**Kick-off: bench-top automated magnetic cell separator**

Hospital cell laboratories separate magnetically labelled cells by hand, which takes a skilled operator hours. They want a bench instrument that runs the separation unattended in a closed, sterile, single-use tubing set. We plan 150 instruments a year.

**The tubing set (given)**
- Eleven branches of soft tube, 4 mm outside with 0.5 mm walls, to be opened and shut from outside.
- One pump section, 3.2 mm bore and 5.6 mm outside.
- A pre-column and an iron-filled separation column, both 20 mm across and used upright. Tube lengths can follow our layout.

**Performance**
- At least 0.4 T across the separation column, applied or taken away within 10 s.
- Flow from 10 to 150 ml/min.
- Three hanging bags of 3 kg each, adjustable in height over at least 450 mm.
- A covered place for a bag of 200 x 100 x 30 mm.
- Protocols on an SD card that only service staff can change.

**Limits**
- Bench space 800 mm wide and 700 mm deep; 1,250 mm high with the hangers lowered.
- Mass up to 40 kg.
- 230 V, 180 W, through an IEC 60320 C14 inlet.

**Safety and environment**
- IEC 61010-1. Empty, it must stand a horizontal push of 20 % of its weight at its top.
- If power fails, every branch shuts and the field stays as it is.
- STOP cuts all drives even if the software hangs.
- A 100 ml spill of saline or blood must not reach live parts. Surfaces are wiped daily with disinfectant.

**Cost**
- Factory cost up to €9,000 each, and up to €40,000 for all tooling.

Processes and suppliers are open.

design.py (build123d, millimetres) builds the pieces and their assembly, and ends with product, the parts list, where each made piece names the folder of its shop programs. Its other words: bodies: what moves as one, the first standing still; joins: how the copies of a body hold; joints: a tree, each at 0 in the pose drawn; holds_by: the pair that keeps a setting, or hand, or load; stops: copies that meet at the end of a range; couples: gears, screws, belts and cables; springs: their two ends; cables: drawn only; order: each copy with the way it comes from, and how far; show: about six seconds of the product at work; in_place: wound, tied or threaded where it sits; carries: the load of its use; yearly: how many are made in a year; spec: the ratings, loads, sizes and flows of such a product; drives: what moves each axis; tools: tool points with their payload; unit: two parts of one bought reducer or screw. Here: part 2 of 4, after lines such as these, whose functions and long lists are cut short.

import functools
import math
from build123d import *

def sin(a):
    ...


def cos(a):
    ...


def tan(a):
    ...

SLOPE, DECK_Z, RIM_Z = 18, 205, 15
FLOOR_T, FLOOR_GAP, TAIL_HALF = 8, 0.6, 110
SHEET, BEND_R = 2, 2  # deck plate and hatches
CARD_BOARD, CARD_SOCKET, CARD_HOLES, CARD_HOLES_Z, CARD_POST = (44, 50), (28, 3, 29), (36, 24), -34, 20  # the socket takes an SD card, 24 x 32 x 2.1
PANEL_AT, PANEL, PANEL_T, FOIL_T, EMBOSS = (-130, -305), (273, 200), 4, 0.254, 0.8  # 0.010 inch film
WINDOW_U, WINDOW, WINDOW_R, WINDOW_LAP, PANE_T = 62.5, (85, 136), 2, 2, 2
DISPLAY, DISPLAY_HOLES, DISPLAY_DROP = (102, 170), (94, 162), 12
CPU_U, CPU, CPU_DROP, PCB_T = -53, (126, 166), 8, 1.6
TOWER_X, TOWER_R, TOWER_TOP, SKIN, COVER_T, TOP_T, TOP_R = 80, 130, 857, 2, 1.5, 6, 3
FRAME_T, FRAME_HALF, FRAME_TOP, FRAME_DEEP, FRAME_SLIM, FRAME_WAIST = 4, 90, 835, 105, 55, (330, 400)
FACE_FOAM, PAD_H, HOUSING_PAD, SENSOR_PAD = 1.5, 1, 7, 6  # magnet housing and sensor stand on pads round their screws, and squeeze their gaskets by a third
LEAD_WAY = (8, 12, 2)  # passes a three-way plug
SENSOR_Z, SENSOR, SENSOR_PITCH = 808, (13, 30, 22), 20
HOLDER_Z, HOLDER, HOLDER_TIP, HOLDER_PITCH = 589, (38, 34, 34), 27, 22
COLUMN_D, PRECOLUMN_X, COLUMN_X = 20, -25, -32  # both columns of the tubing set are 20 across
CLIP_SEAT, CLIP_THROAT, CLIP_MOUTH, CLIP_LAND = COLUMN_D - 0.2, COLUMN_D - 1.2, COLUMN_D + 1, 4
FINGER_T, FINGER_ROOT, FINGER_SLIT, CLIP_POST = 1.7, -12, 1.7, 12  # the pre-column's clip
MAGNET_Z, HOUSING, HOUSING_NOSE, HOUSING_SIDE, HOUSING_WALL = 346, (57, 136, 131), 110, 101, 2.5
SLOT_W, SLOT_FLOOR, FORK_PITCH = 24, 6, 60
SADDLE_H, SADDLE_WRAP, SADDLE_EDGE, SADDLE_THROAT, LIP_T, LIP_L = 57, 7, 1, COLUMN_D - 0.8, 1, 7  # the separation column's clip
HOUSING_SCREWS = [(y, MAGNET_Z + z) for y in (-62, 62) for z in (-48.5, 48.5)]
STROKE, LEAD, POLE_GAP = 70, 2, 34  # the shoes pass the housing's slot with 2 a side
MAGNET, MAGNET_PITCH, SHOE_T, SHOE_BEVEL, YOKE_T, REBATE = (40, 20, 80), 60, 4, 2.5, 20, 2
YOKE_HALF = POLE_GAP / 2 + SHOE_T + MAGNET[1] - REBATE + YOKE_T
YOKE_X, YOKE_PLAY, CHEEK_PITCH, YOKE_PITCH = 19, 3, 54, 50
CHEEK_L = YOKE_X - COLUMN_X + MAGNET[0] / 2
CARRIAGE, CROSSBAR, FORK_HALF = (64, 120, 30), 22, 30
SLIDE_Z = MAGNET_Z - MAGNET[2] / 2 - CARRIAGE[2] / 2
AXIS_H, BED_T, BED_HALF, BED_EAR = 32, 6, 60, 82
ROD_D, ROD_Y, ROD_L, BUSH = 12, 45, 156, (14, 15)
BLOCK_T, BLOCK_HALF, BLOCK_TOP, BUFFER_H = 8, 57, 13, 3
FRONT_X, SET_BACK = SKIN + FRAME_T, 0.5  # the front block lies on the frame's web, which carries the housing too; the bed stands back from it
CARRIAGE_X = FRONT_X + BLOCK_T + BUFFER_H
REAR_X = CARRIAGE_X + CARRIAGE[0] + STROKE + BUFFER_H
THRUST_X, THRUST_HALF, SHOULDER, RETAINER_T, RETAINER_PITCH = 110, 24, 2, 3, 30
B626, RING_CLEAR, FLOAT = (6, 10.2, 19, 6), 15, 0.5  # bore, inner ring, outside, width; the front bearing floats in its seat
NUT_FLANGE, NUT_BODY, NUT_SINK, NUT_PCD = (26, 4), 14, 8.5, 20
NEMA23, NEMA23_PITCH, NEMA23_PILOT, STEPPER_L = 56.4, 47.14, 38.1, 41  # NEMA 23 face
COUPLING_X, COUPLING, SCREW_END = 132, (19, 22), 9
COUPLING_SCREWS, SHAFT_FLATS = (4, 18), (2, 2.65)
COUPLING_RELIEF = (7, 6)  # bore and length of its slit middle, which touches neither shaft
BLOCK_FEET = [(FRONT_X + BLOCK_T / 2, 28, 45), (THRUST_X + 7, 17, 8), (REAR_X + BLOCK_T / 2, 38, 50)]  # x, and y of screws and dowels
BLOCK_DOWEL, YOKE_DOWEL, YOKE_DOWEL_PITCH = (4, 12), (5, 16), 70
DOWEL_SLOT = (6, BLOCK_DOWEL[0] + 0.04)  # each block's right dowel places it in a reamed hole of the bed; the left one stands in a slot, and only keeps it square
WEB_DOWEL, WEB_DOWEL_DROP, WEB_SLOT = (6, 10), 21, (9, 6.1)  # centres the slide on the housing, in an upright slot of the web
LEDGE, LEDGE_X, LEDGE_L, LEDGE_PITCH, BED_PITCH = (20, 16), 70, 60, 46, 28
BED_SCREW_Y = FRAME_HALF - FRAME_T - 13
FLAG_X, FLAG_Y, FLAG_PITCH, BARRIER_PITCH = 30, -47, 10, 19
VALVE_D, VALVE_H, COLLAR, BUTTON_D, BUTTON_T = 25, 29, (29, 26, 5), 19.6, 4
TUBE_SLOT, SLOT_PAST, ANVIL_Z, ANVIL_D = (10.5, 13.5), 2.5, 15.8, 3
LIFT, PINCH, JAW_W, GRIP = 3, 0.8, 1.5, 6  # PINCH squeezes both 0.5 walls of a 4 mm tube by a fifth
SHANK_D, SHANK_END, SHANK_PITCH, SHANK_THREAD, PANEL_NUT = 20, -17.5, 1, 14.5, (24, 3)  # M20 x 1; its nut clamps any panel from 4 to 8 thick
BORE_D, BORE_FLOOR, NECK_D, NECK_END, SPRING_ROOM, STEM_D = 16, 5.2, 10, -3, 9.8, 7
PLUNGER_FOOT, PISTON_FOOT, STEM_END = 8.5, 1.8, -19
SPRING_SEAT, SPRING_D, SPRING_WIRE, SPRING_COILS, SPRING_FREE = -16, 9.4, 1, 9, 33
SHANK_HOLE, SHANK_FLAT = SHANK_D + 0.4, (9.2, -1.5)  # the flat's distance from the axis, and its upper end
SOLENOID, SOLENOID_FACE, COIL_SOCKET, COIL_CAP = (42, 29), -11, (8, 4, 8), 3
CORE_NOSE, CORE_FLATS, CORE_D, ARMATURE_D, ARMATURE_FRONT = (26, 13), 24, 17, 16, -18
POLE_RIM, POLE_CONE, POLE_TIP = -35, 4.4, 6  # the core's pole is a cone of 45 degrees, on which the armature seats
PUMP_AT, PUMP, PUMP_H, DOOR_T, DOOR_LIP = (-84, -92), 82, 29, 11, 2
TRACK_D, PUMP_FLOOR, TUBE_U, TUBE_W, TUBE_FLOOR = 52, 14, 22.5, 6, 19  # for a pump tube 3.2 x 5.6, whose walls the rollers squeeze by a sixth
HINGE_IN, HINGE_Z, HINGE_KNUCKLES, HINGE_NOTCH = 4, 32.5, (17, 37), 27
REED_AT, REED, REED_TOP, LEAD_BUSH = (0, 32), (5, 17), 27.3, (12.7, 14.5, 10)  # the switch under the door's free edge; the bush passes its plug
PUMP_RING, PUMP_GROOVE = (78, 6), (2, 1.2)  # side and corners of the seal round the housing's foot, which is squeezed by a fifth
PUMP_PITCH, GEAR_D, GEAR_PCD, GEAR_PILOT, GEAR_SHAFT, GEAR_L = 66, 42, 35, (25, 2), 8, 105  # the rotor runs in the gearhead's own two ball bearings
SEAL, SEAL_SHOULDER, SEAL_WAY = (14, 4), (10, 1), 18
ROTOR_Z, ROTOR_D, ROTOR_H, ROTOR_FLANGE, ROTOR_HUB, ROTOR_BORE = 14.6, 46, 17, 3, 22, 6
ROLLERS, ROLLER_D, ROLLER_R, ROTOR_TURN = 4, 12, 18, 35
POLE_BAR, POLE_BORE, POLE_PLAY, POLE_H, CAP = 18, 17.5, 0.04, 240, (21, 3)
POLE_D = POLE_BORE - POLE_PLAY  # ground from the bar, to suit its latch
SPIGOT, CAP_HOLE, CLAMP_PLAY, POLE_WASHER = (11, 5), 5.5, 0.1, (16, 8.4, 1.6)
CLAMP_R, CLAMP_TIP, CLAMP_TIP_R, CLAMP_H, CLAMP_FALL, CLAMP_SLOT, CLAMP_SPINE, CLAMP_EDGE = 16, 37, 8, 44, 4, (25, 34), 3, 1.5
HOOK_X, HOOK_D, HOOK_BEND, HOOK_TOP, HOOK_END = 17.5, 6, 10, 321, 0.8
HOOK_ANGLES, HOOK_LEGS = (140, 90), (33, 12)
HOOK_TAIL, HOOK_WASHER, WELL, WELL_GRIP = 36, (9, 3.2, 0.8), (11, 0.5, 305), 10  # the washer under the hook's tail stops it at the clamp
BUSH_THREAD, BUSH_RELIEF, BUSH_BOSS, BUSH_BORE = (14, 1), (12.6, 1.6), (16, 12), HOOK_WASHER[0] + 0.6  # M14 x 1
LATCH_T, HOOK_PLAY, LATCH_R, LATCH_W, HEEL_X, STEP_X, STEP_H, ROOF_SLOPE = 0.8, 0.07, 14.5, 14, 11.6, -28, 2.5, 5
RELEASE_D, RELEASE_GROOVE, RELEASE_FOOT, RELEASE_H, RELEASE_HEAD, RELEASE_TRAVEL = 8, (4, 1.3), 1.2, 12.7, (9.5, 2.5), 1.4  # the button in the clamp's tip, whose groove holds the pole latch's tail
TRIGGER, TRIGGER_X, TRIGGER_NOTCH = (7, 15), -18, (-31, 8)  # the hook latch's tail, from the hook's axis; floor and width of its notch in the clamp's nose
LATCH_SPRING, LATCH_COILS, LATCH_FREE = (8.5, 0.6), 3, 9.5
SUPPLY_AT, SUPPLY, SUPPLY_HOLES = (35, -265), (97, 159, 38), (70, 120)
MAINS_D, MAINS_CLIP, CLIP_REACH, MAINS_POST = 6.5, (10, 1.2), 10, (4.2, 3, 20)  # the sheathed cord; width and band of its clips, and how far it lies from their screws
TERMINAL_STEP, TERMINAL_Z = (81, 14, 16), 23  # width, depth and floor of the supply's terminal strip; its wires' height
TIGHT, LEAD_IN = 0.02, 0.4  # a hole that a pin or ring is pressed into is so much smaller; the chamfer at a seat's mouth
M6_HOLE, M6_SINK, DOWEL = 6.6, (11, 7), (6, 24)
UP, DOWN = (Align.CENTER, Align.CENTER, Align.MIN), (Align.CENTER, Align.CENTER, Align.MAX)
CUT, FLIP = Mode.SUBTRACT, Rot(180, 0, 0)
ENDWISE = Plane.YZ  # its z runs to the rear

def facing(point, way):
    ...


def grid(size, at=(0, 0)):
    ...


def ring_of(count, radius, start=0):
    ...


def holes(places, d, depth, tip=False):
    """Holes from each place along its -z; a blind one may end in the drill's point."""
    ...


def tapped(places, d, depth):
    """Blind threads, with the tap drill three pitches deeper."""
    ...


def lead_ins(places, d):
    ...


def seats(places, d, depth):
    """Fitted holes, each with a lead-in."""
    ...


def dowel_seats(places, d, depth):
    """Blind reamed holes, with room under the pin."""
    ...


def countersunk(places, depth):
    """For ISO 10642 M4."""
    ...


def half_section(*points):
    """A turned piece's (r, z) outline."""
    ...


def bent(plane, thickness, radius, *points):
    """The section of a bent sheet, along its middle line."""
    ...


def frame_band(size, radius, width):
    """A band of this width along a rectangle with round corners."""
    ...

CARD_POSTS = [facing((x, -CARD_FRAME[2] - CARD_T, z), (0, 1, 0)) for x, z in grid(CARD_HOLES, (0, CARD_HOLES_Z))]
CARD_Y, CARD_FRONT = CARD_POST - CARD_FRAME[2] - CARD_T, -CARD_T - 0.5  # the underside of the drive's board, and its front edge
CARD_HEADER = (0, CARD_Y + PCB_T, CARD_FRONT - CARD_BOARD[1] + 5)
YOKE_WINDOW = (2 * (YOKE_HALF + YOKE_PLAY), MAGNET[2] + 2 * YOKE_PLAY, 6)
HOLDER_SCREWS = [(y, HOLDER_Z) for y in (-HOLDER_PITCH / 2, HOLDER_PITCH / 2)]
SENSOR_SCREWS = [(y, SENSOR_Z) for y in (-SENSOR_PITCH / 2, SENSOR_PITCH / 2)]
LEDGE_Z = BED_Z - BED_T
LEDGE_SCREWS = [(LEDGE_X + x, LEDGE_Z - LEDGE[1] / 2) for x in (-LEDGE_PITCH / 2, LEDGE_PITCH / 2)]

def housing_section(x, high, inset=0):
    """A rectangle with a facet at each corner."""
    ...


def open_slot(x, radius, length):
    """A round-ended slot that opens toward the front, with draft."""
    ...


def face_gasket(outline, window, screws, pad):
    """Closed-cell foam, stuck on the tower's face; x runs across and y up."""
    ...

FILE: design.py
def make_housing_gasket():
    return face_gasket(housing_section(-PAD_H, HOUSING[2]), YOKE_WINDOW, [(y, z - MAGNET_Z) for y, z in HOUSING_SCREWS], HOUSING_PAD)


def make_sensor_gasket():
    return face_gasket(Rectangle(*SENSOR[1:]), LEAD_WAY, [(y, 0) for y, _ in SENSOR_SCREWS], SENSOR_PAD)


def clip_mouth(throat, reach):
    """The room in a clip for a column that stands on the origin and comes in from -x: seat, throat and lead-in."""
    way_in = [(0, throat / 2), (-CLIP_LAND, throat / 2), (-reach, CLIP_MOUTH / 2)]
    with BuildSketch() as mouth:
        Circle(CLIP_SEAT / 2)
        Polygon(*way_in, *[(x, -y) for x, y in way_in[::-1]], align=None)
    return mouth.sketch


def make_column_clip():  # its saddle takes the magnet's pull of about 95 N into the slot's floor; two thin lips hold the column's body with about 10 N
    ring = CLIP_SEAT / 2 + LIP_T
    lips = [(0, SADDLE_THROAT / 2 + LIP_T), (-CLIP_LAND, SADDLE_THROAT / 2 + LIP_T), (-LIP_L, CLIP_MOUTH / 2 + LIP_T)]
    with BuildPart() as clip:
        with BuildSketch():
            add(open_slot(-SLOT_FLOOR - SLOT_W / 2 - COLUMN_X, SLOT_W / 2 - 0.1, HOUSING[0]))
            with Locations((SADDLE_WRAP, 0)):
                Rectangle(2 * HOUSING[0], 2 * SLOT_W, align=(Align.MAX, Align.CENTER), mode=CUT)
            Circle(ring)
            Polygon(*lips, *[(x, -y) for x, y in lips[::-1]], align=None)
            add(clip_mouth(SADDLE_THROAT, LIP_L), mode=CUT)
            with Locations((-LIP_L, 0)):
                Rectangle(ring, 2 * ring, align=(Align.MAX, Align.CENTER), mode=CUT)
        extrude(amount=SADDLE_H / 2, both=True)
        rims = [edge for end in clip.faces().filter_by(Plane.XY) for edge in end.edges()]
        chamfer([edge for edge in rims if edge.center().X > SADDLE_WRAP + SADDLE_EDGE and math.hypot(*tuple(edge.center())[:2]) > ring], SADDLE_EDGE)
    return clip.part


def make_precolumn_holder():
    deep, wide, high = HOLDER
    relief, behind = (CLIP_SEAT - CLIP_POST) / 2, FINGER_ROOT - PRECOLUMN_X
    with BuildPart() as holder:
        with BuildSketch(Plane.XZ):
            Polygon((0, -high / 2), (0, high / 2), (-deep, HOLDER_TIP / 2), (-deep, -HOLDER_TIP / 2), align=None)
        extrude(amount=wide / 2, both=True)
        fillet(holder.faces().sort_by(Axis.X)[0].edges(), 2)
        with BuildSketch():  # two fingers of even thickness, each spread by 0.6, clip the pre-column against a post with about 10 N
            with Locations((PRECOLUMN_X, 0)):
                add(clip_mouth(CLIP_THROAT, deep + PRECOLUMN_X))
                with GridLocations(1, CLIP_POST + relief, 1, 2):
                    Rectangle(behind - relief / 2, relief, align=(Align.MIN, Align.CENTER))
            with Locations((FINGER_ROOT - relief / 2, 0)), GridLocations(1, CLIP_POST + relief, 1, 2):
                Circle(relief / 2)
            with Locations((-deep, 0)), GridLocations(1, CLIP_SEAT + 2 * FINGER_T + FINGER_SLIT, 1, 2):
                SlotOverall(2 * (deep + FINGER_ROOT), FINGER_SLIT)
        extrude(amount=high, both=True, mode=CUT)
        holes([facing((0, y, 0), (1, 0, 0)) for y, _ in HOLDER_SCREWS], 5, 10)
    return holder.part


# ======== Magnet slide. The blocks lie with z along the slide and y up, about the screw's axis.
# Dowels hold the yoke on the carriage, the blocks on the bed and the front block on the frame's web: from shoe to housing the plays add up to 0.8.
CHEEK_Y = YOKE_HALF - YOKE_T / 2
BED_SCREWS = grid((BED_PITCH, 2 * BED_SCREW_Y), (LEDGE_X, 0))
BARRIERS = [(FLAG_X + x, FLAG_Y) for x in (0, STROKE)]
BARRIER_SCREWS = [(x, y + k * BARRIER_PITCH / 2) for x, y in BARRIERS for k in (-1, 1)]
FLAG_SCREWS = [(FLAG_X + k * FLAG_PITCH / 2, FLAG_Y + 11) for k in (-1, 1)]
YOKE_SCREWS = [(YOKE_X + YOKE_T / 2, y) for y in (-YOKE_PITCH / 2, YOKE_PITCH / 2)]
YOKE_DOWELS = [(YOKE_X + YOKE_T / 2, y) for y in (-YOKE_DOWEL_PITCH / 2, YOKE_DOWEL_PITCH / 2)]
BLOCK_SCREWS, BLOCK_DOWELS = ([(foot[0], side * foot[k]) for foot in BLOCK_FEET for side in (-1, 1)] for k in (1, 2))
DOWEL_HOLES, DOWEL_SLOTS = BLOCK_DOWELS[::2], BLOCK_DOWELS[1::2]
MAGNET_HOLES = (-MAGNET_PITCH / 2, MAGNET_PITCH / 2)
THRUST_T = SHOULDER + 2 * B626[3]


def on_slide(x, y=0, z=0):
    return Pos(x, y, SLIDE_Z + z) * ENDWISE.location


def block_feet(foot, thickness):
    screws, dowels = ([facing((side * y, -AXIS_H, thickness / 2), (0, -1, 0)) for side in (-1, 1)] for y in foot[1:])
    tapped(screws, 4, 10)
    dowel_seats(dowels, BLOCK_DOWEL[0] - TIGHT, BLOCK_DOWEL[1] - BED_T)


def rod_seats():
    seats([Pos(y, 0, 0) * face for y in (-ROD_Y, ROD_Y) for face in (Pos(0, 0, BLOCK_T), FLIP)], ROD_D, BLOCK_T / 2)
    holes([facing((side * BLOCK_HALF, 0, BLOCK_T / 2), (side, 0, 0)) for side in (-1, 1)], 4, BLOCK_HALF - ROD_Y)


def make_front_block():
    with BuildPart() as block:
        with Locations((0, -AXIS_H, 0)):
            Box(2 * BLOCK_HALF, AXIS_H + BLOCK_TOP, BLOCK_T, align=(Align.CENTER, Align.MIN, Align.MIN))
        seats([(0, 0, BLOCK_T)], B626[2], B626[3] + FLOAT)
        seats([Pos(0, -WEB_DOWEL_DROP, 0) * FLIP], WEB_DOWEL[0] - TIGHT, BLOCK_T)
        holes([(0, 0, BLOCK_T)], RING_CLEAR, BLOCK_T)
        rod_seats()
        block_feet(BLOCK_FEET[0], BLOCK_T)
    return block.part


def make_thrust_block():
    with BuildPart() as block:
        with Locations((0, -AXIS_H, 0)):
            Box(2 * THRUST_HALF, AXIS_H + BLOCK_TOP, THRUST_T, align=(Align.CENTER, Align.MIN, Align.MIN))
        seats([(0, 0, THRUST_T)], B626[2], 2 * B626[3])
        holes([(0, 0, THRUST_T)], RING_CLEAR, THRUST_T)
        holes([(y, 0, THRUST_T) for y in (-RETAINER_PITCH / 2, RETAINER_PITCH / 2)], 4, THRUST_T)
        block_feet(BLOCK_FEET[1], THRUST_T)
    return block.part


def make_bearing_retainer():
    with BuildPart() as retainer:
        with BuildSketch():
            SlotOverall(2 * THRUST_HALF, 2 * BLOCK_TOP)
            Circle(RING_CLEAR / 2, mode=CUT)
            with GridLocations(RETAINER_PITCH, 1, 2, 1):
                Circle(2.25, mode=CUT)
        extrude(amount=RETAINER_T)
    return retainer.part


def make_motor_plate():
    with BuildPart() as plate:
        Box(2 * BLOCK_HALF, 2 * AXIS_H, BLOCK_T, align=UP)
        seats([(0, 0, BLOCK_T)], NEMA23_PILOT + 0.1, BLOCK_T)
        holes([(*p, BLOCK_T) for p in grid((NEMA23_PITCH, NEMA23_PITCH))], 4, BLOCK_T)
        rod_seats()
        block_feet(BLOCK_FEET[2], BLOCK_T)
    return plate.part


def bed_blank():
    """The bed without the seats of its dowels."""
    with BuildPart() as bed:
        with BuildSketch() as outline:
            with Locations((FRONT_X + SET_BACK, 0)):
                Rectangle(REAR_X + BLOCK_T + 2 - FRONT_X - SET_BACK, 2 * BED_HALF + 4, align=(Align.MIN, Align.CENTER))
            with Locations((LEDGE_X, 0)):
                Rectangle(LEDGE_L, 2 * BED_EAR)
            fillet(outline.vertices(), 3)
            with Locations(*BARRIERS):
                RectangleRounded(*LEAD_WAY, rotation=90, mode=CUT)
        extrude(amount=-BED_T)
        holes([(*p, 0) for p in BLOCK_SCREWS], 4.5, BED_T)
        holes([(*p, 0) for p in BED_SCREWS], 6, BED_T)
        holes([(*p, 0) for p in BARRIER_SCREWS], 3, BED_T)
        holes([(*p, 0) for p in YOKE_SCREWS], M6_SINK[0], BED_T)  # the yoke's screws go in through these
    return bed.part


def make_slide_bed():
    with BuildPart() as bed:
        add(bed_blank())
        seats([(*p, 0) for p in DOWEL_HOLES], BLOCK_DOWEL[0] + TIGHT, BED_T)
        with BuildSketch():
            with Locations(*DOWEL_SLOTS):
                SlotOverall(*DOWEL_SLOT, rotation=90)
        extrude(amount=-BED_T, mode=CUT)
        chamfer(bed.edges(Select.LAST).group_by(Axis.Z)[-1], LEAD_IN)
    return bed.part


def make_ledge():  # stock bar, its upper outer edge on the x axis
    wide, high = LEDGE
    with BuildPart() as ledge:
        Box(LEDGE_L, wide, high, align=(Align.CENTER, Align.MIN, Align.MAX))
        holes([(x, FRAME_HALF - FRAME_T - BED_SCREW_Y, 0) for x in (-BED_PITCH / 2, BED_PITCH / 2)], 5, high)
        holes([facing((x - LEDGE_X, 0, z - LEDGE_Z), (0, -1, 0)) for x, z in LEDGE_SCREWS], 5, wide)
    return ledge.part


def make_carriage():  # x runs to the rear from its front face, about the screw's axis
    long, wide, high = CARRIAGE
    front, under = facing((0, 0, 0), (-1, 0, 0)), lambda x, y: facing((x - CARRIAGE_X, y, -high / 2), (0, 0, -1))
    with BuildPart() as carriage:
        Box(long, wide, high, align=(Align.MIN, Align.CENTER, Align.CENTER))
        with BuildSketch():
            with Locations((CROSSBAR, 0)):
                RectangleRounded(long, 2 * FORK_HALF, 6.5, align=(Align.MIN, Align.CENTER))
        extrude(amount=high, both=True, mode=CUT)
        seats([Pos(0, y, 0) * front for y in (-ROD_Y, ROD_Y)], BUSH[0], long)  # H7, for wrapped bushes to ISO 3547
        lead_ins([facing((long, y, 0), (1, 0, 0)) for y in (-ROD_Y, ROD_Y)], BUSH[0])
        holes([front], NUT_FLANGE[0] + 0.5, NUT_SINK)
        holes([front], NUT_BODY, CROSSBAR)
        tapped([Pos(NUT_SINK, y, z) * front for y, z in ring_of(2, NUT_PCD / 2)], 3, 9.5)
        bolts = [under(x, y) for x, y in YOKE_SCREWS]
        holes(bolts, M6_HOLE, high)
        holes(bolts, *M6_SINK)
        tapped([under(x, y) for x, y in FLAG_SCREWS], 3, 6)
        dowel_seats([(x - CARRIAGE_X, y, high / 2) for x, y in YOKE_DOWELS], YOKE_DOWEL[0] - TIGHT, YOKE_DOWEL[1] / 2)
    return carriage.part


# The blocks are bonded and screwed into the yoke unmagnetised. The finished yoke is magnetised in one pulse, and goes onto the tested slide last, with a keeper in its gap.
def make_yoke_back():  # x runs to the rear from its front face
    rear = facing((YOKE_T, 0, 0), (1, 0, 0))
    with BuildPart() as back:
        Box(YOKE_T, 2 * YOKE_HALF, MAGNET[2], align=(Align.MIN, Align.CENTER, Align.CENTER))
        bolts = [Pos(0, y, z) * rear for y, z in grid((2 * CHEEK_Y, CHEEK_PITCH))]
        holes(bolts, M6_HOLE, YOKE_T)
        holes(bolts, *M6_SINK)
        seats([Pos(0, y, 0) * rear for y in (-CHEEK_Y, CHEEK_Y)], DOWEL[0] - TIGHT, YOKE_T)
        tapped([facing((YOKE_T / 2, y, -MAGNET[2] / 2), (0, 0, -1)) for y in (-YOKE_PITCH / 2, YOKE_PITCH / 2)], 6, 14)
        dowel_seats([facing((x - YOKE_X, y, -MAGNET[2] / 2), (0, 0, -1)) for x, y in YOKE_DOWELS], YOKE_DOWEL[0] + TIGHT, YOKE_DOWEL[1] / 2)
    return back.part


def make_yoke_cheek():  # its root is at x = 0; the magnet lies in the rebate on its -y side
    root = facing((0, 0, 0), (1, 0, 0))
    with BuildPart() as cheek:
        Box(CHEEK_L, YOKE_T, MAGNET[2], align=(Align.MAX, Align.CENTER, Align.CENTER))
        with Locations((-CHEEK_L, -YOKE_T / 2, 0)):
            Box(MAGNET[0], REBATE, MAGNET[2], align=(Align.MIN, Align.MIN, Align.CENTER), mode=CUT)
        tapped([Pos(0, 0, z) * root for z in (-CHEEK_PITCH / 2, CHEEK_PITCH / 2)], 6, 14)
        tapped([facing((COLUMN_X - YOKE_X, REBATE - YOKE_T / 2, z), (0, -1, 0)) for z in MAGNET_HOLES], 4, 12)
        seats([root], DOWEL[0] + TIGHT, DOWEL[1] / 2)
        holes([root], DOWEL[0] - 0.2, DOWEL[1] / 2 + 2, tip=True)
    return cheek.part


def make_pole_shoe():  # narrows toward the column
    with BuildPart() as shoe:
        Box(MAGNET[0], MAGNET[2], SHOE_T, align=UP)
        chamfer(shoe.faces().sort_by(Axis.Z)[-1].edges().filter_by(Axis.Y), SHOE_BEVEL)
        countersunk([(0, y, SHOE_T) for y in MAGNET_HOLES], SHOE_T)
    return shoe.part


def make_flag():  # hangs under the carriage, through the light barriers
    with BuildPart() as flag:
        extrude(bent(ENDWISE, 1, 1, (16, -0.5), (0, -0.5), (0, -12)), FLAG_PITCH / 2 + 4, both=True)
        holes([(x - FLAG_X, y - FLAG_Y, 0) for x, y in FLAG_SCREWS], 3.4, 1)
    return flag.part


# ======== Pinch valve
# Head, spring, plunger, pin and button are built and tested on the bench as a cartridge, which a nut holds in the panel. The solenoid's core screws home
# against the shank's end, so that the stroke depends on turned lengths alone (0.1 either way). The coil then slips over it, is turned to its lead, and is clamped by one screw.
BUTTON_ROOM = VALVE_H - BUTTON_T - LIFT - 0.2
OVERTRAVEL = 0.3  # the upper end of the plunger's slot stays clear of the anvil pin when the armature seats
JAW_Z, ROOF_Z = ANVIL_Z - ANVIL_D / 2 - PINCH, ANVIL_Z + ANVIL_D / 2 + LIFT + OVERTRAVEL + 0.5
PLUNGER_D, PLUNGER_TOP, PIN_SLOT = BORE_D - 0.1, ROOF_Z + 1.7, (ANVIL_D + LIFT + OVERTRAVEL, ANVIL_D + 0.2)
PIN_SLOT_Z = ANVIL_Z + (LIFT + OVERTRAVEL) / 2
PEG_D, PEG_H, BUTTON_SKIRT = 4, 4.8, BORE_D - 0.5  # the peg is knurled
BUTTON_H, BUTTON_BORE, BUTTON_DEPTH = VALVE_H - PLUNGER_TOP, PEG_D - 0.05, PEG_H + 0.2
CORD, COLLAR_RING, SEAL_GROOVE = 1.5, SHANK_D - 0.5, (23.6, 1.2)  # the collar's O-ring hugs the shank, and is squeezed by a fifth
PISTON_D, PLUNGER_RING, RING_ROOT, RING_ZS = NECK_D - 0.06, (8, 1), 8.24, (2.7, 4.2)  # the plunger's greased O-ring is squeezed by an eighth, and passes the tube's slot untouched


def make_valve_head():
    neck, room, stem = NECK_D / 2, SPRING_ROOM / 2, STEM_D / 2 + 0.1
    with BuildPart() as head:
        revolve(half_section((stem, SHANK_END), (SHANK_D / 2 - 0.8, SHANK_END), (SHANK_D / 2, SHANK_END + 0.8), (SHANK_D / 2, COLLAR[2]), (VALVE_D / 2, COLLAR[2]),
                             (VALVE_D / 2, VALVE_H - 0.5), (VALVE_D / 2 - 0.5, VALVE_H), (BUTTON_D / 2 + 0.2, VALVE_H), (BUTTON_D / 2 + 0.2, BUTTON_ROOM), (BORE_D / 2, BUTTON_ROOM),
                             (BORE_D / 2, BORE_FLOOR), (neck, BORE_FLOOR), (neck, NECK_END), (room, NECK_END), (room, SPRING_SEAT), (stem, SPRING_SEAT)), Axis.Z)
        lead_ins([(0, 0, BUTTON_ROOM)], BORE_D)
        lead_ins([(0, 0, BORE_FLOOR)], NECK_D)
        with Locations((0, SLOT_PAST, TUBE_SLOT[0])):
            Box(VALVE_D + 2, VALVE_D, TUBE_SLOT[1] - TUBE_SLOT[0], align=(Align.CENTER, Align.MAX, Align.MIN), mode=CUT)
        seats([facing((0, VALVE_D / 2, ANVIL_Z), (0, 1, 0))], ANVIL_D - TIGHT, VALVE_D)
        with Locations((0, *SHANK_FLAT)):
            Box(SHANK_D, 2, -SHANK_END, align=(Align.CENTER, Align.MIN, Align.MAX), mode=CUT)
    return head.part


def make_valve_collar():
    foot, top, high = COLLAR
    with BuildPart() as collar:
        revolve(half_section((SEAL_GROOVE[0] / 2, 0), (foot / 2, 0), (foot / 2, 1), (top / 2, high), (SHANK_D / 2 + 0.1, high), (SHANK_D / 2 + 0.1, SEAL_GROOVE[1]), (SEAL_GROOVE[0] / 2, SEAL_GROOVE[1])), Axis.Z)
        lead_ins([(0, 0, high)], SHANK_D + 0.2)
    return collar.part


def make_valve_plunger():  # the ridge of its jaw presses the tube up against the hardened anvil pin, which also stops it when it shuts
    r, piston, stem, peg, (low, high) = PLUNGER_D / 2, PISTON_D / 2, STEM_D / 2, PEG_D / 2, RING_ZS
    with BuildPart() as plunger:
        revolve(half_section((0, STEM_END), (stem - 0.3, STEM_END), (stem, STEM_END + 0.3), (stem, PISTON_FOOT), (piston - 0.2, PISTON_FOOT), (piston, PISTON_FOOT + 0.2),
                             (piston, low), (RING_ROOT / 2, low), (RING_ROOT / 2, high), (piston, high), (piston, PLUNGER_FOOT), (r - 0.5, PLUNGER_FOOT), (r, PLUNGER_FOOT + 0.5), (r, PLUNGER_TOP),
                             (peg, PLUNGER_TOP), (peg, PLUNGER_TOP + PEG_H - 0.3), (peg - 0.3, PLUNGER_TOP + PEG_H), (0, PLUNGER_TOP + PEG_H)), Axis.Z)
        with BuildSketch(Plane.XZ.offset(-SLOT_PAST)):  # beside the ridge the jaw stays below the head's slot, so that nothing shears the tube
            with Locations((0, JAW_Z)):
                Rectangle(BORE_D, ROOF_Z - JAW_Z, align=(Align.CENTER, Align.MIN))
            with Locations(*[(side * (JAW_W + BORE_D) / 2, JAW_Z) for side in (-1, 1)]):
                SlotOverall(BORE_D, 2 * LIFT)
        extrude(amount=BORE_D, mode=CUT)
        with BuildSketch(Plane.XZ):
            with Locations((0, PIN_SLOT_Z)):
                SlotOverall(*PIN_SLOT, rotation=90)
        extrude(amount=-BORE_D, mode=CUT)
        tapped([Pos(0, 0, STEM_END) * FLIP], 4, 9)
    return plunger.part


def make_valve_button():
    r, skirt, under = BUTTON_D / 2, BUTTON_SKIRT / 2, BUTTON_H - BUTTON_T
    with BuildPart() as button:
        revolve(half_section((0, 0), (skirt, 0), (skirt, under), (r, under), (r, BUTTON_H - 0.4), (r - 0.4, BUTTON_H), (0, BUTTON_H)), Axis.Z)
        seats([FLIP], BUTTON_BORE, BUTTON_DEPTH)
    return button.part


def tube(outside, bore, length):
    with BuildPart() as sleeve:
        Cylinder(outside / 2, length, align=UP)
        Hole(bore / 2)
    return sleeve.part


def make_valve_spring():  # shuts the valve with 25 N, and pushes with 30 N when it is open
    return tube(SPRING_D, SPRING_D - 2 * SPRING_WIRE, PISTON_FOOT - SPRING_SEAT)


# ======== Pump
HINGE_Y, HINGE_TOP = HINGE_IN - PUMP / 2, HINGE_Z + 3
DOOR_BACK = HINGE_Y + 6  # the door's edge between its knuckles
DOOR_ROOM, DOOR_MAGNET = (TRACK_D + 2, 7.5), (6, 3)
DOOR_SWING = round(2 * math.degrees(math.atan((HINGE_Z - HINGE_NOTCH) / HINGE_IN)), 1)  # until its knuckles meet the notches' edge
GEAR_SCREWS, GEAR_SINK, SEALING_RING = ring_of(4, GEAR_PCD / 2, 45), (8.5, 5.5), (8, 4.2, 1)
ROLLER_PLACES, ROLLER_L, ROLLER_BORE = ring_of(ROLLERS, ROLLER_R), ROTOR_H - 2 * ROTOR_FLANGE - 0.4, 4.1
GRIP_PLACES, GRIP_D, KEYWAY = ring_of(ROLLERS, ROTOR_D / 2, 180 / ROLLERS), 18, (2, 1)
SEAL_Z = PUMP_FLOOR - SEAL_SHOULDER[1] - SEAL[1]
NOTCH, RING_GROOVE, RING_Y = (HINGE_IN + 9, 3.2), (TUBE_W + 6, 3.2), PUMP / 2 - 8  # depth and corner; length and width


def make_pump_housing():
    inner, outer = HINGE_KNUCKLES
    with BuildPart() as housing:
        with BuildSketch():
            RectangleRounded(PUMP, PUMP, 3)
        extrude(amount=PUMP_H)
        with Locations((0, HINGE_Y, PUMP_H)):
            Box(2 * inner, 2 * HINGE_IN, HINGE_TOP - PUMP_H, align=UP)
        with BuildSketch(Plane.XY.offset(HINGE_NOTCH)):
            with Locations(*[(side * (inner + outer) / 2, -PUMP / 2) for side in (-1, 1)]):
                RectangleRounded(outer - inner, 2 * NOTCH[0], NOTCH[1])
        extrude(amount=PUMP_H - HINGE_NOTCH, mode=CUT)
        holes([(0, 0, PUMP_H)], TRACK_D, PUMP_H - PUMP_FLOOR)
        with BuildSketch(Plane.XY.offset(TUBE_FLOOR)):  # the tube's ways in and out, with grooves for its retaining rings
            with Locations((-TUBE_U, 0), (TUBE_U, 0)):
                Rectangle(TUBE_W, PUMP, align=(Align.CENTER, Align.MIN))
            with Locations((-TUBE_U, RING_Y), (TUBE_U, RING_Y)):
                SlotOverall(*RING_GROOVE)
        extrude(amount=PUMP_H, mode=CUT)
        holes([facing((inner, HINGE_Y, HINGE_Z), (1, 0, 0))], 3 - TIGHT, 2 * inner)
        seats([FLIP], GEAR_PILOT[0], GEAR_PILOT[1] + 0.2)  # motor's and seal's seats
        holes([FLIP], SEAL_WAY, SEAL_Z)
        seats([Pos(0, 0, SEAL_Z) * FLIP], *SEAL)
        seats([(0, 0, PUMP_FLOOR)], *SEAL_SHOULDER)
        holes([(*p, PUMP_FLOOR) for p in GEAR_SCREWS], 4.5, PUMP_FLOOR)
        holes([(*p, PUMP_FLOOR) for p in GEAR_SCREWS], *GEAR_SINK)
        tapped([Pos(*p, 0) * FLIP for p in grid((PUMP_PITCH, PUMP_PITCH))], 4, 12)
        holes([Pos(*REED_AT, 0) * FLIP], REED[0] + 0.1, REED_TOP + 0.2)  # the switch's middle lies 10.4 from the door's magnet, in 9 mT; the separation magnet adds 0.5 either way
        extrude(frame_band((PUMP_RING[0], PUMP_RING[0]), PUMP_RING[1], PUMP_GROOVE[0]), PUMP_GROOVE[1], mode=CUT)
    return housing.part


def make_pump_door():  # z = 0 is its underside
    inner, outer = HINGE_KNUCKLES[0] + 0.3, HINGE_KNUCKLES[1] - 0.3
    half, left = PUMP / 2, PUMP / 2 + DOOR_LIP
    edge = [(half, DOOR_BACK), (outer, DOOR_BACK), (outer, -PUMP / 2), (inner, -PUMP / 2), (inner, DOOR_BACK)]
    with BuildPart() as door:
        with BuildSketch() as outline:
            Polygon(*[(-x, y) for x, y in edge], *edge[::-1], (half, left), (-half, left), align=None)
            fillet(outline.vertices().group_by(Axis.Y)[-1], 3)
            fillet([v for v in outline.vertices().group_by(Axis.Y)[1] if abs(v.X) < half], 1.6)  # the cutter's radius
        extrude(amount=DOOR_T)
        holes([FLIP], *DOOR_ROOM)
        holes([Pos(*REED_AT, 0) * FLIP], DOOR_MAGNET[0] + 0.1, DOOR_MAGNET[1] + 0.2)  # for the switch magnet
        holes([facing((PUMP, HINGE_Y, HINGE_Z - PUMP_H), (1, 0, 0))], 3.1, 2 * PUMP)
    return door.part


def make_pump_rotor():
    r, hub, bore = ROTOR_D / 2, ROTOR_HUB / 2, ROTOR_BORE / 2
    with BuildPart() as rotor:
        revolve(half_section((bore, 0), (r, 0), (r, ROTOR_FLANGE), (hub, ROTOR_FLANGE), (hub, ROTOR_H - ROTOR_FLANGE), (r, ROTOR_H - ROTOR_FLANGE), (r, ROTOR_H), (bore, ROTOR_H)), Axis.Z)
        seats([(*p, ROTOR_H) for p in ROLLER_PLACES], 4 - TIGHT, ROTOR_H)
        holes([(*p, ROTOR_H) for p in GRIP_PLACES], GRIP_D, ROTOR_FLANGE)  # finger grips, to turn it while the tube is loaded
        Box(bore + KEYWAY[1], KEYWAY[0], ROTOR_H, align=(Align.MIN, Align.CENTER, Align.MIN), mode=CUT)  # DIN 6885 keyway
    return rotor.part


def make_pump_roller():
    return tube(ROLLER_D, ROLLER_BORE, ROLLER_L)


# ======== Bag hanger
def make_pole():
    r, spigot = POLE_D / 2, SPIGOT[0] / 2 - 0.02
    with BuildPart() as pole:
        revolve(half_section((0, -SPIGOT[1]), (spigot - 0.5, -SPIGOT[1]), (spigot, 0.5 - SPIGOT[1]), (spigot, 0), (r, 0), (r, POLE_H - 0.5), (r - 0.5, POLE_H), (0, POLE_H)), Axis.Z)
        tapped([Pos(0, 0, -SPIGOT[1]) * FLIP], 8, 19)
        tapped([(0, 0, POLE_H)], 5, 10)
    return pole.part


def make_pole_cap():
    r, high = CAP[0] / 2, CAP[1]
    with BuildPart() as cap:
        revolve(half_section((CAP_HOLE / 2, 0), (r, 0), (r, high - 1), (r - 1, high), (CAP_HOLE / 2, high)), Axis.Z)
    return cap.part


CLAMP_TOP = Plane((CLAMP_R, 0, CLAMP_H), x_dir=(cos(CLAMP_FALL), 0, sin(CLAMP_FALL)), z_dir=(-sin(CLAMP_FALL), 0, cos(CLAMP_FALL)))

def drop_shape(radius, reach, tip_radius):
    """A round about the origin that tapers to a smaller one, reach away along -x."""
    lean = math.degrees(math.asin((radius - tip_radius) / reach))
    with BuildSketch() as plan:
        with BuildLine():
            back = CenterArc((0, 0), radius, -90 - lean, 180 + 2 * lean)
            tip = CenterArc((-reach, 0), tip_radius, 90 + lean, 180 - 2 * lean)
            Line(back @ 1, tip @ 0)
            Line(tip @ 1, back @ 0)
        make_face()
    return plan.sketch


def cocked(d, play):
    """How far a latch tilts on a rod of this diameter until both edges of its hole bite."""
    return math.degrees(math.acos(d / math.hypot(d + play, LATCH_T)) - math.atan2(LATCH_T, d + play))


# The clamp is rigid: both arms are guided on pole and hook. Two steel latches lie in its slot, cocked by one spring; both lock themselves from a friction of 0.06 on.
# The clamp hangs on the heel of the pole's latch, which bites at 2 degrees and has room for 5, or a pole 0.09 thinner. The button presses its tail down, and stops when the latch lies level.
# The hook's latch rests on a step in the slot's floor; only its own trigger, in the nose of the lower arm, frees the hook. The hook cannot leave the clamp, and so keeps spring and latches in place.
POLE_TILT, HOOK_TILT = cocked(POLE_D, POLE_PLAY), cocked(HOOK_D, HOOK_PLAY)
RELEASE_X = CLAMP_TIP_R - CLAMP_TIP
SLOT_END, ROOF_X, SLOT_CORNER, STEP_R = CLAMP_R - CLAMP_SPINE, RELEASE_X + RELEASE_GROOVE[0] / 2 + 0.2, 1.5, 4  # the roof slopes from the latch's tail on
HEEL_Z = CLAMP_SLOT[1] - (HEEL_X - ROOF_X) * tan(ROOF_SLOPE)
POLE_LATCH = Pos(0, 0, HEEL_Z + HEEL_X * tan(POLE_TILT) - LATCH_T / 2 - 0.02) * Rot(0, POLE_TILT, 0)
HOOK_LATCH = Pos(-HOOK_X, 0, CLAMP_SLOT[0] + (STEP_X + HOOK_X) * tan(HOOK_TILT) + LATCH_T / 2) * Rot(0, HOOK_TILT, 0)
LATCH_SEAT = HOOK_LATCH * Pos(0, 0, LATCH_T / 2)
RELEASE_Z = (POLE_LATCH * Pos(ROOF_X, 0, LATCH_T / 2)).position.Z - RELEASE_GROOVE[1] - RELEASE_FOOT
RELEASE_STOP = round(RELEASE_Z + RELEASE_H - RELEASE_HEAD[1] - RELEASE_TRAVEL, 1)
LATCH_ROOM = round((POLE_LATCH * Pos(-HOOK_X, 0, -LATCH_T / 2)).position.Z - LATCH_SEAT.position.Z, 2)


def clamp_slot():
    (low, high), mouth = CLAMP_SLOT, -CLAMP_TIP - 10
    floor, run = low - STEP_H, math.sqrt(STEP_R ** 2 - (STEP_R - STEP_H) ** 2)
    with BuildSketch(Plane.XZ) as slot:
        with BuildLine():
            RadiusArc((STEP_X, low), (STEP_X + run, floor), -STEP_R)
            Polyline((STEP_X + run, floor), (SLOT_END, floor), (SLOT_END, high - (SLOT_END - ROOF_X) * tan(ROOF_SLOPE)), (ROOF_X, high), (mouth, high), (mouth, low), (STEP_X, low))
        make_face()
        fillet(slot.vertices().group_by(Axis.X)[-1], SLOT_CORNER)
    return slot.sketch


def make_hanger_clamp():
    with BuildPart() as clamp:
        extrude(drop_shape(CLAMP_R, CLAMP_TIP - CLAMP_TIP_R, CLAMP_TIP_R), CLAMP_H, dir=(0, 0, 1))
        split(bisect_by=CLAMP_TOP, keep=Keep.BOTTOM)
        fillet(clamp.faces().sort_by(Axis.Z)[-1].edges(), CLAMP_EDGE)
        extrude(clamp_slot(), CLAMP_R, both=True, mode=CUT)
        with BuildSketch():
            with Locations((TRIGGER_NOTCH[0], 0)):
                RectangleRounded(CLAMP_R, TRIGGER_NOTCH[1], 3, align=(Align.MAX, Align.CENTER))
        extrude(amount=CLAMP_SLOT[0], mode=CUT)
        seats([FLIP], POLE_BORE + CLAMP_PLAY, CLAMP_H)
        holes([(-HOOK_X, 0, CLAMP_H)], HOOK_D + CLAMP_PLAY, CLAMP_H)
        holes([(RELEASE_X, 0, CLAMP_H)], RELEASE_D + CLAMP_PLAY, CLAMP_H - RELEASE_Z)
        holes([(RELEASE_X, 0, CLAMP_H)], RELEASE_HEAD[0] + 0.3, CLAMP_H - RELEASE_STOP)
    return clamp.part


def make_pole_latch():
    with BuildPart() as latch:
        with BuildSketch():
            add(drop_shape(LATCH_R, -ROOF_X - LATCH_W / 2, LATCH_W / 2))
            with Locations((HEEL_X, 0)):
                Rectangle(LATCH_R, 2 * LATCH_R, align=(Align.MIN, Align.CENTER), mode=CUT)
            Circle(POLE_BORE / 2, mode=CUT)
            with Locations((-HOOK_X, 0)):
                Circle(M6_HOLE / 2, mode=CUT)
        extrude(amount=LATCH_T / 2, both=True)
    return latch.part


def make_hook_latch():  # its tail is bent down as the trigger, which the clamp's notch keeps from swinging out
    wide, long = TRIGGER
    with BuildPart() as latch:
        extrude(bent(Plane.XZ, LATCH_T, 4 * LATCH_T, (0, 0), (TRIGGER_X, 0), (TRIGGER_X, -long)), wide / 2, both=True)
        Cylinder(LATCH_W / 2, LATCH_T)
        Hole((HOOK_D + HOOK_PLAY) / 2)
    return latch.part


def make_latch_spring():
    return tube(LATCH_SPRING[0], LATCH_SPRING[0] - 2 * LATCH_SPRING[1], LATCH_ROOM)


def make_latch_button():
    r, neck, groove, head, under = RELEASE_D / 2, RELEASE_GROOVE[0] / 2, RELEASE_FOOT + RELEASE_GROOVE[1], RELEASE_HEAD[0] / 2, RELEASE_H - RELEASE_HEAD[1]
    with BuildPart() as button:
        revolve(half_section((0, 0), (r - 0.3, 0), (r, 0.3), (r, RELEASE_FOOT), (neck, RELEASE_FOOT), (neck, groove), (r, groove), (r, under),
                             (head, under), (head, RELEASE_H - 1), (head - 1, RELEASE_H), (0, RELEASE_H)), Axis.Z)
    return button.part


HOOK_STEM = HOOK_TAIL + HOOK_TOP - HOOK_BEND - HOOK_D / 2


def make_hook():  # z = 0 is the stem's lower end
    with BuildPart() as hook:
        with BuildLine(Plane.XZ):
            stem = Line((0, 0), (0, HOOK_STEM))
            crest = JernArc(stem @ 1, stem % 1, HOOK_BEND, HOOK_ANGLES[0])
            leg = Line(crest @ 1, crest @ 1 + (crest % 1) * HOOK_LEGS[0])
            belly = JernArc(leg @ 1, leg % 1, HOOK_BEND, -HOOK_ANGLES[1])
            Line(belly @ 1, belly @ 1 + (belly % 1) * HOOK_LEGS[1])
        with BuildSketch():
            Circle(HOOK_D / 2)
        sweep()
        chamfer(hook.faces().filter_by(GeomType.PLANE).edges(), HOOK_END)
        tapped([FLIP], 3, 7)  # for the stop's screw
    return hook.part


def make_hook_bush():  # screwed into the tower's top from below with thread sealant; it grips the hook's well, and comes out with it to free the coil of valve 2
    r, (relief, run_out), (boss, long), bore, socket, top = BUSH_THREAD[0] / 2, BUSH_RELIEF, BUSH_BOSS, BUSH_BORE / 2, WELL[0] / 2 - 0.04, TOP_T - 0.2
    with BuildPart() as bush:
        revolve(half_section((bore, WELL_GRIP - long), (socket, WELL_GRIP - long), (socket, LEAD_IN - long), (socket + LEAD_IN, -long), (boss / 2, -long), (boss / 2, 0),
                             (relief / 2, 0), (relief / 2, run_out), (r, run_out), (r, top - 0.6), (r - 0.6, top), (bore + 0.8, top), (bore, top - 0.8)), Axis.Z)
    return bush.part


# ======== Standard parts
HEADS = {"ISO4762": {3: (5.5, 3), 4: (7, 4), 5: (8.5, 5), 6: (10, 6), 8: (13, 8)}, "ISO7380": {3: (5.7, 1.65), 4: (7.6, 2.2), 5: (9.5, 2.75), 6: (10.5, 3.3)}, "ISO10642": {4: (8.96, 2.48)}, "ISO4026": {3: (3, 0), 4: (4, 0)}}
CLINCH = {5: (6.4, 8.7, 2), 6: (8.7, 11, 4)}  # shank, body, height


@functools.cache
def make_screw(standard, d, length):
    (across, high), r = HEADS[standard][d], d / 2
    top = high if standard in ("ISO4762", "ISO7380") else 0
    head = {"ISO4762": [(r, 0), (across / 2, 0), (across / 2, 0.9 * high), (0.45 * across, high)], "ISO7380": [(r, 0), (across / 2, 0), (across / 2, 0.15 * high), (0.42 * across, 0.55 * high), (0.27 * across, high)],
            "ISO10642": [(r, -high), (across / 2, 0)], "ISO4026": [(r, 0)]}[standard]
    with BuildPart() as screw:
        revolve(half_section((0, -length), (0.8 * r, -length), (r, 0.2 * r - length), *head, (0, top)), Axis.Z)
        with BuildSketch(Plane.XY.offset(top)):
            RegularPolygon({"ISO4762": 0.4, "ISO4026": 0.25}.get(standard, 0.31) * d, 6, major_radius=False)
        extrude(amount=-0.35 * d, mode=CUT)
    return screw.part


@functools.cache
def make_lock_nut(d):
    flats, metal, high = {4: (7, 3.2, 5), 6: (10, 5.2, 7)}[d]
    with BuildPart() as nut:
        with BuildSketch():
            RegularPolygon(flats / 2, 6, major_radius=False)
        extrude(amount=high)
        revolve(half_section((d / 2, 0), (flats / 2, 0), (0.6 * flats, 0.8), (0.6 * flats, metal - 0.8), (0.47 * flats, metal), (0.4 * flats, high), (d / 2, high)), Axis.Z, mode=Mode.INTERSECT)
    return nut.part


@functools.cache
def make_clinch_nut(d):
    shank, body, high = CLINCH[d]
    with BuildPart() as nut:
        revolve(half_section((d / 2, -0.9), (shank / 2, -0.9), (shank / 2, 0), (body / 2, 0), (body / 2, high), (d / 2, high)), Axis.Z)
    return nut.part


@functools.cache
def make_pin(d, length):
    with BuildPart() as pin:
        Cylinder(d / 2, length, align=UP)
        chamfer(pin.edges().filter_by(GeomType.CIRCLE), min(0.1 * d, 0.6))
    return pin.part


def make_insert():
    with BuildPart() as insert:
        Cylinder(2.5, 8, align=DOWN)
        Hole(2)
    return insert.part


def make_o_ring(seat, cord):  # stretched onto its seat
    with BuildPart() as seal:
        Torus((seat + cord) / 2, cord / 2)
    return seal.part


def make_pump_ring():  # an O-ring, laid in its square groove
    side, radius = PUMP_RING
    with BuildPart() as seal:
        with BuildLine():
            FilletPolyline((side / 2, -side / 2), (side / 2, side / 2), (-side / 2, side / 2), (-side / 2, -side / 2), radius=radius, close=True)
        with BuildSketch(Plane.XZ):
            with Locations((side / 2, 0)):
                Circle(CORD / 2)
        sweep()
    return seal.part


def make_valve_nut():
    flats, high = PANEL_NUT
    with BuildPart() as nut:
        with BuildSketch():
            RegularPolygon(flats / 2, 6, major_radius=False)
            Circle(SHANK_D / 2, mode=CUT)
        extrude(amount=-high)
    return nut.part


def make_hook_well():  # closes the hook's hole in the tower's top against spills
    d, wall, long = WELL
    with BuildPart() as well:
        Cylinder(d / 2, long, align=DOWN)
        Cylinder(d / 2 - wall, long - 2 * wall, align=DOWN, mode=CUT)
    return well.part


def make_cable_clip(width):
    with BuildPart() as clip:
        with BuildSketch(Plane.XZ):
            with Locations((0, 6.5)):
                RectangleRounded(width, 13, 1.5)
                Rectangle(width - 3, 10, mode=CUT)
        extrude(amount=5, both=True)
    return clip.part


def make_mains_clip():  # its screw is at the origin; the cord runs along y
    wide, band = MAINS_CLIP
    with BuildPart() as clip:
        with BuildSketch(Plane.XZ):
            Rectangle(CLIP_REACH, 2 * band, align=(Align.MIN, Align.MIN))
            Rectangle(wide / 2, 2 * band, align=(Align.MAX, Align.MIN))
            with Locations((CLIP_REACH, MAINS_D / 2 + band)):
                Circle(MAINS_D / 2 + band)
                Circle(MAINS_D / 2, mode=CUT)
        extrude(amount=wide / 2, both=True)
        holes([(0, 0, 2 * band)], 3.4, 2 * band)
    return clip.part


def make_inner_ring(size):
    return tube(size[1], size[0], size[3])


def make_outer_ring(size):
    return tube(size[2], size[1] + 0.6, size[3])


def make_lead_bush():
    shank, flange, bore = LEAD_BUSH
    with BuildPart() as bush:
        revolve(half_section((bore / 2, -1), (flange / 2, -1), (flange / 2, 0), (shank / 2, 0), (shank / 2, SHEET), (bore / 2, SHEET)), Axis.Z)
    return bush.part


def make_buffer():
    with BuildPart() as buffer:
        Cone(3.4, 4, BUFFER_H, align=DOWN)
    return buffer.part


def make_foot(d, stud):
    with BuildPart() as foot:
        Cylinder(d / 2, RIM_Z, align=DOWN)
        fillet(foot.edges().filter_by(GeomType.CIRCLE), 4)
        Cylinder(stud / 2, FLOOR_T, align=UP)
    return foot.part


CORE_END = SOLENOID_FACE - SOLENOID[1] + COIL_CAP


def pole_face(z):
    """The cone of core and armature, from the axis outward; its rim lies at z."""
    return [(0, z + POLE_CONE), (POLE_TIP / 2, z + POLE_CONE), (POLE_TIP / 2 + POLE_CONE, z)]


def make_solenoid():  # the core: a nose with an M20 x 1 socket and spanner flats, a thin non-magnetic tube, and the pole
    (nose, long), bore = CORE_NOSE, ARMATURE_D / 2 + 0.1
    with BuildPart() as core:
        revolve(half_section(*pole_face(POLE_RIM), (bore, POLE_RIM), (bore, SHANK_END), (SHANK_D / 2, SHANK_END), (SHANK_D / 2, SOLENOID_FACE), (nose / 2, SOLENOID_FACE),
                             (nose / 2, SOLENOID_FACE - long + 0.5), (nose / 2 - 0.5, SOLENOID_FACE - long), (CORE_D / 2, SOLENOID_FACE - long), (CORE_D / 2, CORE_END + 0.5), (CORE_D / 2 - 0.5, CORE_END), (0, CORE_END)), Axis.Z)
        with GridLocations(CORE_FLATS + nose, 1, 2, 1):
            Box(nose, nose, -CORE_END, align=DOWN, mode=CUT)
        holes([(0, 0, 0)], 4, -CORE_END)
    return core.part


def make_armature():  # screwed into the plunger with a key through the pole
    rim, r = POLE_RIM + LIFT, ARMATURE_D / 2
    with BuildPart() as armature:
        revolve(half_section(*pole_face(rim), (r, rim), (r, ARMATURE_FRONT), (STEM_D / 2 + 0.1, ARMATURE_FRONT), (STEM_D / 2 + 0.1, STEM_END), (2, STEM_END), (2, STEM_END + 7), (0, STEM_END + 7)), Axis.Z)
        with BuildSketch(Plane.XY.offset(rim + POLE_CONE)):
            RegularPolygon(1.25, 6, major_radius=False)
        extrude(amount=3, mode=CUT)
    return armature.part


def make_solenoid_coil():  # in a steel can, with a two-way socket for its lead
    d, long = SOLENOID
    with BuildPart() as coil:
        with Locations((0, 0, SOLENOID_FACE)):
            Cylinder(d / 2, long, align=DOWN)
        chamfer(coil.edges().filter_by(GeomType.CIRCLE), 1)
        with Locations((0, d / 2, SOLENOID_FACE - long)):
            Box(COIL_SOCKET[0], 2 * COIL_SOCKET[1], COIL_SOCKET[2], align=UP)
        seats([(0, 0, SOLENOID_FACE)], CORE_NOSE[0] + 0.2, CORE_NOSE[1] + 0.3)
        holes([(0, 0, SOLENOID_FACE)], CORE_D + 0.2, long - COIL_CAP)
        countersunk([Pos(0, 0, SOLENOID_FACE - long) * FLIP], COIL_CAP)
    return coil.part


def make_gearmotor():  # its pilot slides into the housing
    bore, pilot = GEAR_SHAFT / 2 + 0.05, GEAR_PILOT[0] / 2 - TIGHT
    with BuildPart() as motor:
        revolve(half_section((bore, GEAR_PILOT[1]), (bore, -30), (0, -30), (0, -GEAR_L), (15, -GEAR_L), (15, 14 - GEAR_L), (19, 14 - GEAR_L), (19, -38), (GEAR_D / 2, -38), (GEAR_D / 2, 0),
                             (pilot, 0), (pilot, GEAR_PILOT[1])), Axis.Z)
        holes([(*p, 0) for p in GEAR_SCREWS], 4, 9)
    return motor.part


SHAFT_TOP = ROTOR_Z + ROTOR_H - 0.2


def make_gearmotor_shaft():  # ordered with a keyed, tapped end
    r = (ROTOR_BORE - TIGHT) / 2
    with BuildPart() as shaft:
        revolve(half_section((0, -29.9), (GEAR_SHAFT / 2, -29.9), (GEAR_SHAFT / 2, ROTOR_Z - 0.3), (GEAR_SHAFT / 2 - 0.3, ROTOR_Z), (r, ROTOR_Z), (r, SHAFT_TOP - 0.3), (r - 0.3, SHAFT_TOP), (0, SHAFT_TOP)), Axis.Z)
        with Locations((0, 0, ROTOR_Z + 2)):
            Box(ROTOR_BORE / 2 + 0.8, KEYWAY[0] - 0.03, 12, align=(Align.MIN, Align.CENTER, Align.MIN))
        holes([(0, 0, SHAFT_TOP)], 3, 10)
    return shaft.part


def make_stepper():  # its face is at z = 0, the shaft points to -z
    with BuildPart() as stator:
        with BuildSketch():
            RectangleRounded(NEMA23, NEMA23, 4)
        extrude(amount=STEPPER_L)
        with Locations(*[(*p, 5) for p in grid((NEMA23, NEMA23))]):
            Box(19, 19, STEPPER_L, align=UP, mode=CUT)
        Cylinder(NEMA23_PILOT / 2, 1.6, align=DOWN)
        holes([(*p, 5) for p in grid((NEMA23_PITCH, NEMA23_PITCH))], 5, 5)
        holes([(0, 0, 5)], 6.45, 7)
        holes([(0, 0, STEPPER_L - 5)], 26.2, STEPPER_L - 10)
    return stator.part


def make_stepper_rotor():
    with BuildPart() as rotor:
        revolve(half_section((0, -20.6), (3.175, -20.6), (3.175, 5.1), (13, 5.1), (13, STEPPER_L - 5.1), (0, STEPPER_L - 5.1)), Axis.Z)
        with Locations((0, SHAFT_FLATS[1], -5)):
            Box(7, 2, 16, align=(Align.CENTER, Align.MIN, Align.MAX), mode=CUT)
    return rotor.part


SCREW_SHOULDERS = (FRONT_X + BLOCK_T, THRUST_X + SHOULDER)
LOCK_X = THRUST_X + THRUST_T


def make_lead_screw():  # z is the product's x
    a, b = SCREW_SHOULDERS
    with BuildPart() as screw:
        revolve(half_section((0, a - 6.5), (2.7, a - 6.5), (3, a - 6.2), (3, a), (5, a), (5, b), (3, b), (3, COUPLING_X - 0.5), (2.5, COUPLING_X), (2.5, COUPLING_X + SCREW_END), (0, COUPLING_X + SCREW_END)), Axis.Z)
        with Locations((0, SHAFT_FLATS[0], COUPLING_X + 1)):
            Box(7, 2, SCREW_END, align=(Align.CENTER, Align.MIN, Align.MIN), mode=CUT)
    return screw.part


def make_lead_nut():
    with BuildPart() as nut:
        Cylinder(NUT_FLANGE[0] / 2, NUT_FLANGE[1], align=DOWN)
        Cylinder(NUT_BODY / 2, CROSSBAR - NUT_SINK, align=UP)
        Hole(5.05)
        holes([(*p, 0) for p in ring_of(2, NUT_PCD / 2)], 3.4, NUT_FLANGE[1])
    return nut.part


def make_coupling():
    with BuildPart() as coupling:
        Cylinder(COUPLING[0] / 2, COUPLING[1], align=UP)
        Hole(2.5)
        holes([(0, 0, COUPLING[1])], 6.35, COUPLING[1] - SCREW_END)
        with Locations((0, 0, COUPLING[1] / 2)):
            Cylinder(COUPLING_RELIEF[0] / 2, COUPLING_RELIEF[1], mode=CUT)
        with Locations(*[Pos(0, 0, COUPLING[1] / 2 + 2 * k) * Rot(0, 0, 180 * k) * Pos(-4, 0, 0) for k in (-1, 0, 1)]):
            Box(COUPLING[0], COUPLING[0], 0.6, align=(Align.MIN, Align.CENTER, Align.CENTER), mode=CUT)
        holes([facing((0, COUPLING[0] / 2, z), (0, 1, 0)) for z in COUPLING_SCREWS], 4, COUPLING[0] / 2)
    return coupling.part


def make_magnet():
    with BuildPart() as magnet:
        Box(*MAGNET)
        chamfer(magnet.edges(), 0.4)
        holes([facing((0, MAGNET[1] / 2, z), (0, 1, 0)) for z in MAGNET_HOLES], 4.5, MAGNET[1])
    return magnet.part


def make_light_barrier():
    with BuildPart() as barrier:
        Box(6.5, BARRIER_PITCH + 6, 3, align=UP)
        Box(6.5, 12, 10.5, align=UP)
        with Locations((0, 0, 3)):
            Box(6.5, 3.2, 10, align=UP, mode=CUT)
        holes([(0, y, 3) for y in (-BARRIER_PITCH / 2, BARRIER_PITCH / 2)], 3.3, 3)
    return barrier.part


def make_liquid_sensor():
    with BuildPart() as sensor:
        with Locations((-PAD_H, 0, 0)):
            Box(SENSOR[0] - PAD_H, *SENSOR[1:], align=(Align.MAX, Align.CENTER, Align.CENTER))
        fillet(sensor.faces().sort_by(Axis.X)[0].edges(), 1)
        with Locations(*[facing((0, y, 0), (1, 0, 0)) for y, _ in SENSOR_SCREWS]):
            Cylinder(SENSOR_PAD / 2, PAD_H, align=DOWN)
        with BuildSketch():
            with Locations((-SENSOR[0], 0)):
                SlotOverall(18, 3.8)
        extrude(amount=SENSOR[2], both=True, mode=CUT)
        holes([facing((0, y, 0), (1, 0, 0)) for y, _ in SENSOR_SCREWS], 3, 8)
    return sensor.part


def make_door_switch():
    return make_pin(REED[0], REED[1])


def make_display():  # its board's upper face is at z = 0
    with BuildPart() as display:
        with BuildSketch():
            RectangleRounded(*DISPLAY, 3)
        extrude(amount=-PCB_T)
        Box(WINDOW[0] + 3, WINDOW[1] + 14, DISPLAY_DROP - PANEL_T - 0.5, align=UP)
        with Locations((0, 0, DISPLAY_DROP - PANEL_T - 0.5)):
            Box(WINDOW[0] - 8, WINDOW[1] - 8, 0.8, align=DOWN, mode=CUT)
        with Locations((-30, 0, -PCB_T)):
            Box(9, 33, 9, align=DOWN)
        holes([(*p, 0) for p in grid(DISPLAY_HOLES)], 3.3, PCB_T)
    return display.part


def make_card_drive():  # a small board with the socket at its front edge and a 2 x 5 header at its rear
    lying = (Align.CENTER, Align.MIN, Align.MAX)
    with BuildPart() as drive:
        with Locations((0, CARD_Y, CARD_FRONT)):
            Box(CARD_BOARD[0], PCB_T, CARD_BOARD[1], align=lying)
        with Locations((0, CARD_Y + PCB_T, CARD_FRONT)):
            Box(*CARD_SOCKET, align=lying)
            with Locations((0, 0.3, 0)):
                Box(24.3, 2.3, CARD_SOCKET[2] - 2, align=lying, mode=CUT)
        with Locations(CARD_HEADER):
            Box(20, 9, 9, align=(Align.CENTER, Align.MIN, Align.CENTER))
        holes([place * Pos(0, 0, CARD_POST + PCB_T) for place in CARD_POSTS], 3.3, PCB_T)
    return drive.part


def make_supply():
    wide, long, high = SUPPLY
    with BuildPart() as supply:
        Box(wide, long, high, align=UP)
        with Locations((0, long / 2, TERMINAL_STEP[2])):
            Box(TERMINAL_STEP[0], 2 * TERMINAL_STEP[1], high, align=UP, mode=CUT)
        with Locations((0, -8, high)), GridLocations(9, 1, 9, 1):
            Box(4, long - 50, 1, align=DOWN, mode=CUT)
        holes([Pos(*p, 0) * FLIP for p in grid(SUPPLY_HOLES)], 3, 5)
    return supply.part


def make_terminal_cover():  # the wires pass under its lip
    (wide, deep, _), corner = TERMINAL_STEP, (Align.CENTER, Align.MAX, Align.MAX)
    with BuildPart() as cover:
        with Locations((0, SUPPLY[1] / 2, SUPPLY[2])):
            Box(wide, deep, 1.5, align=corner)
            Box(wide, 1.5, SUPPLY[2] - TERMINAL_Z - 2, align=corner)
    return cover.part
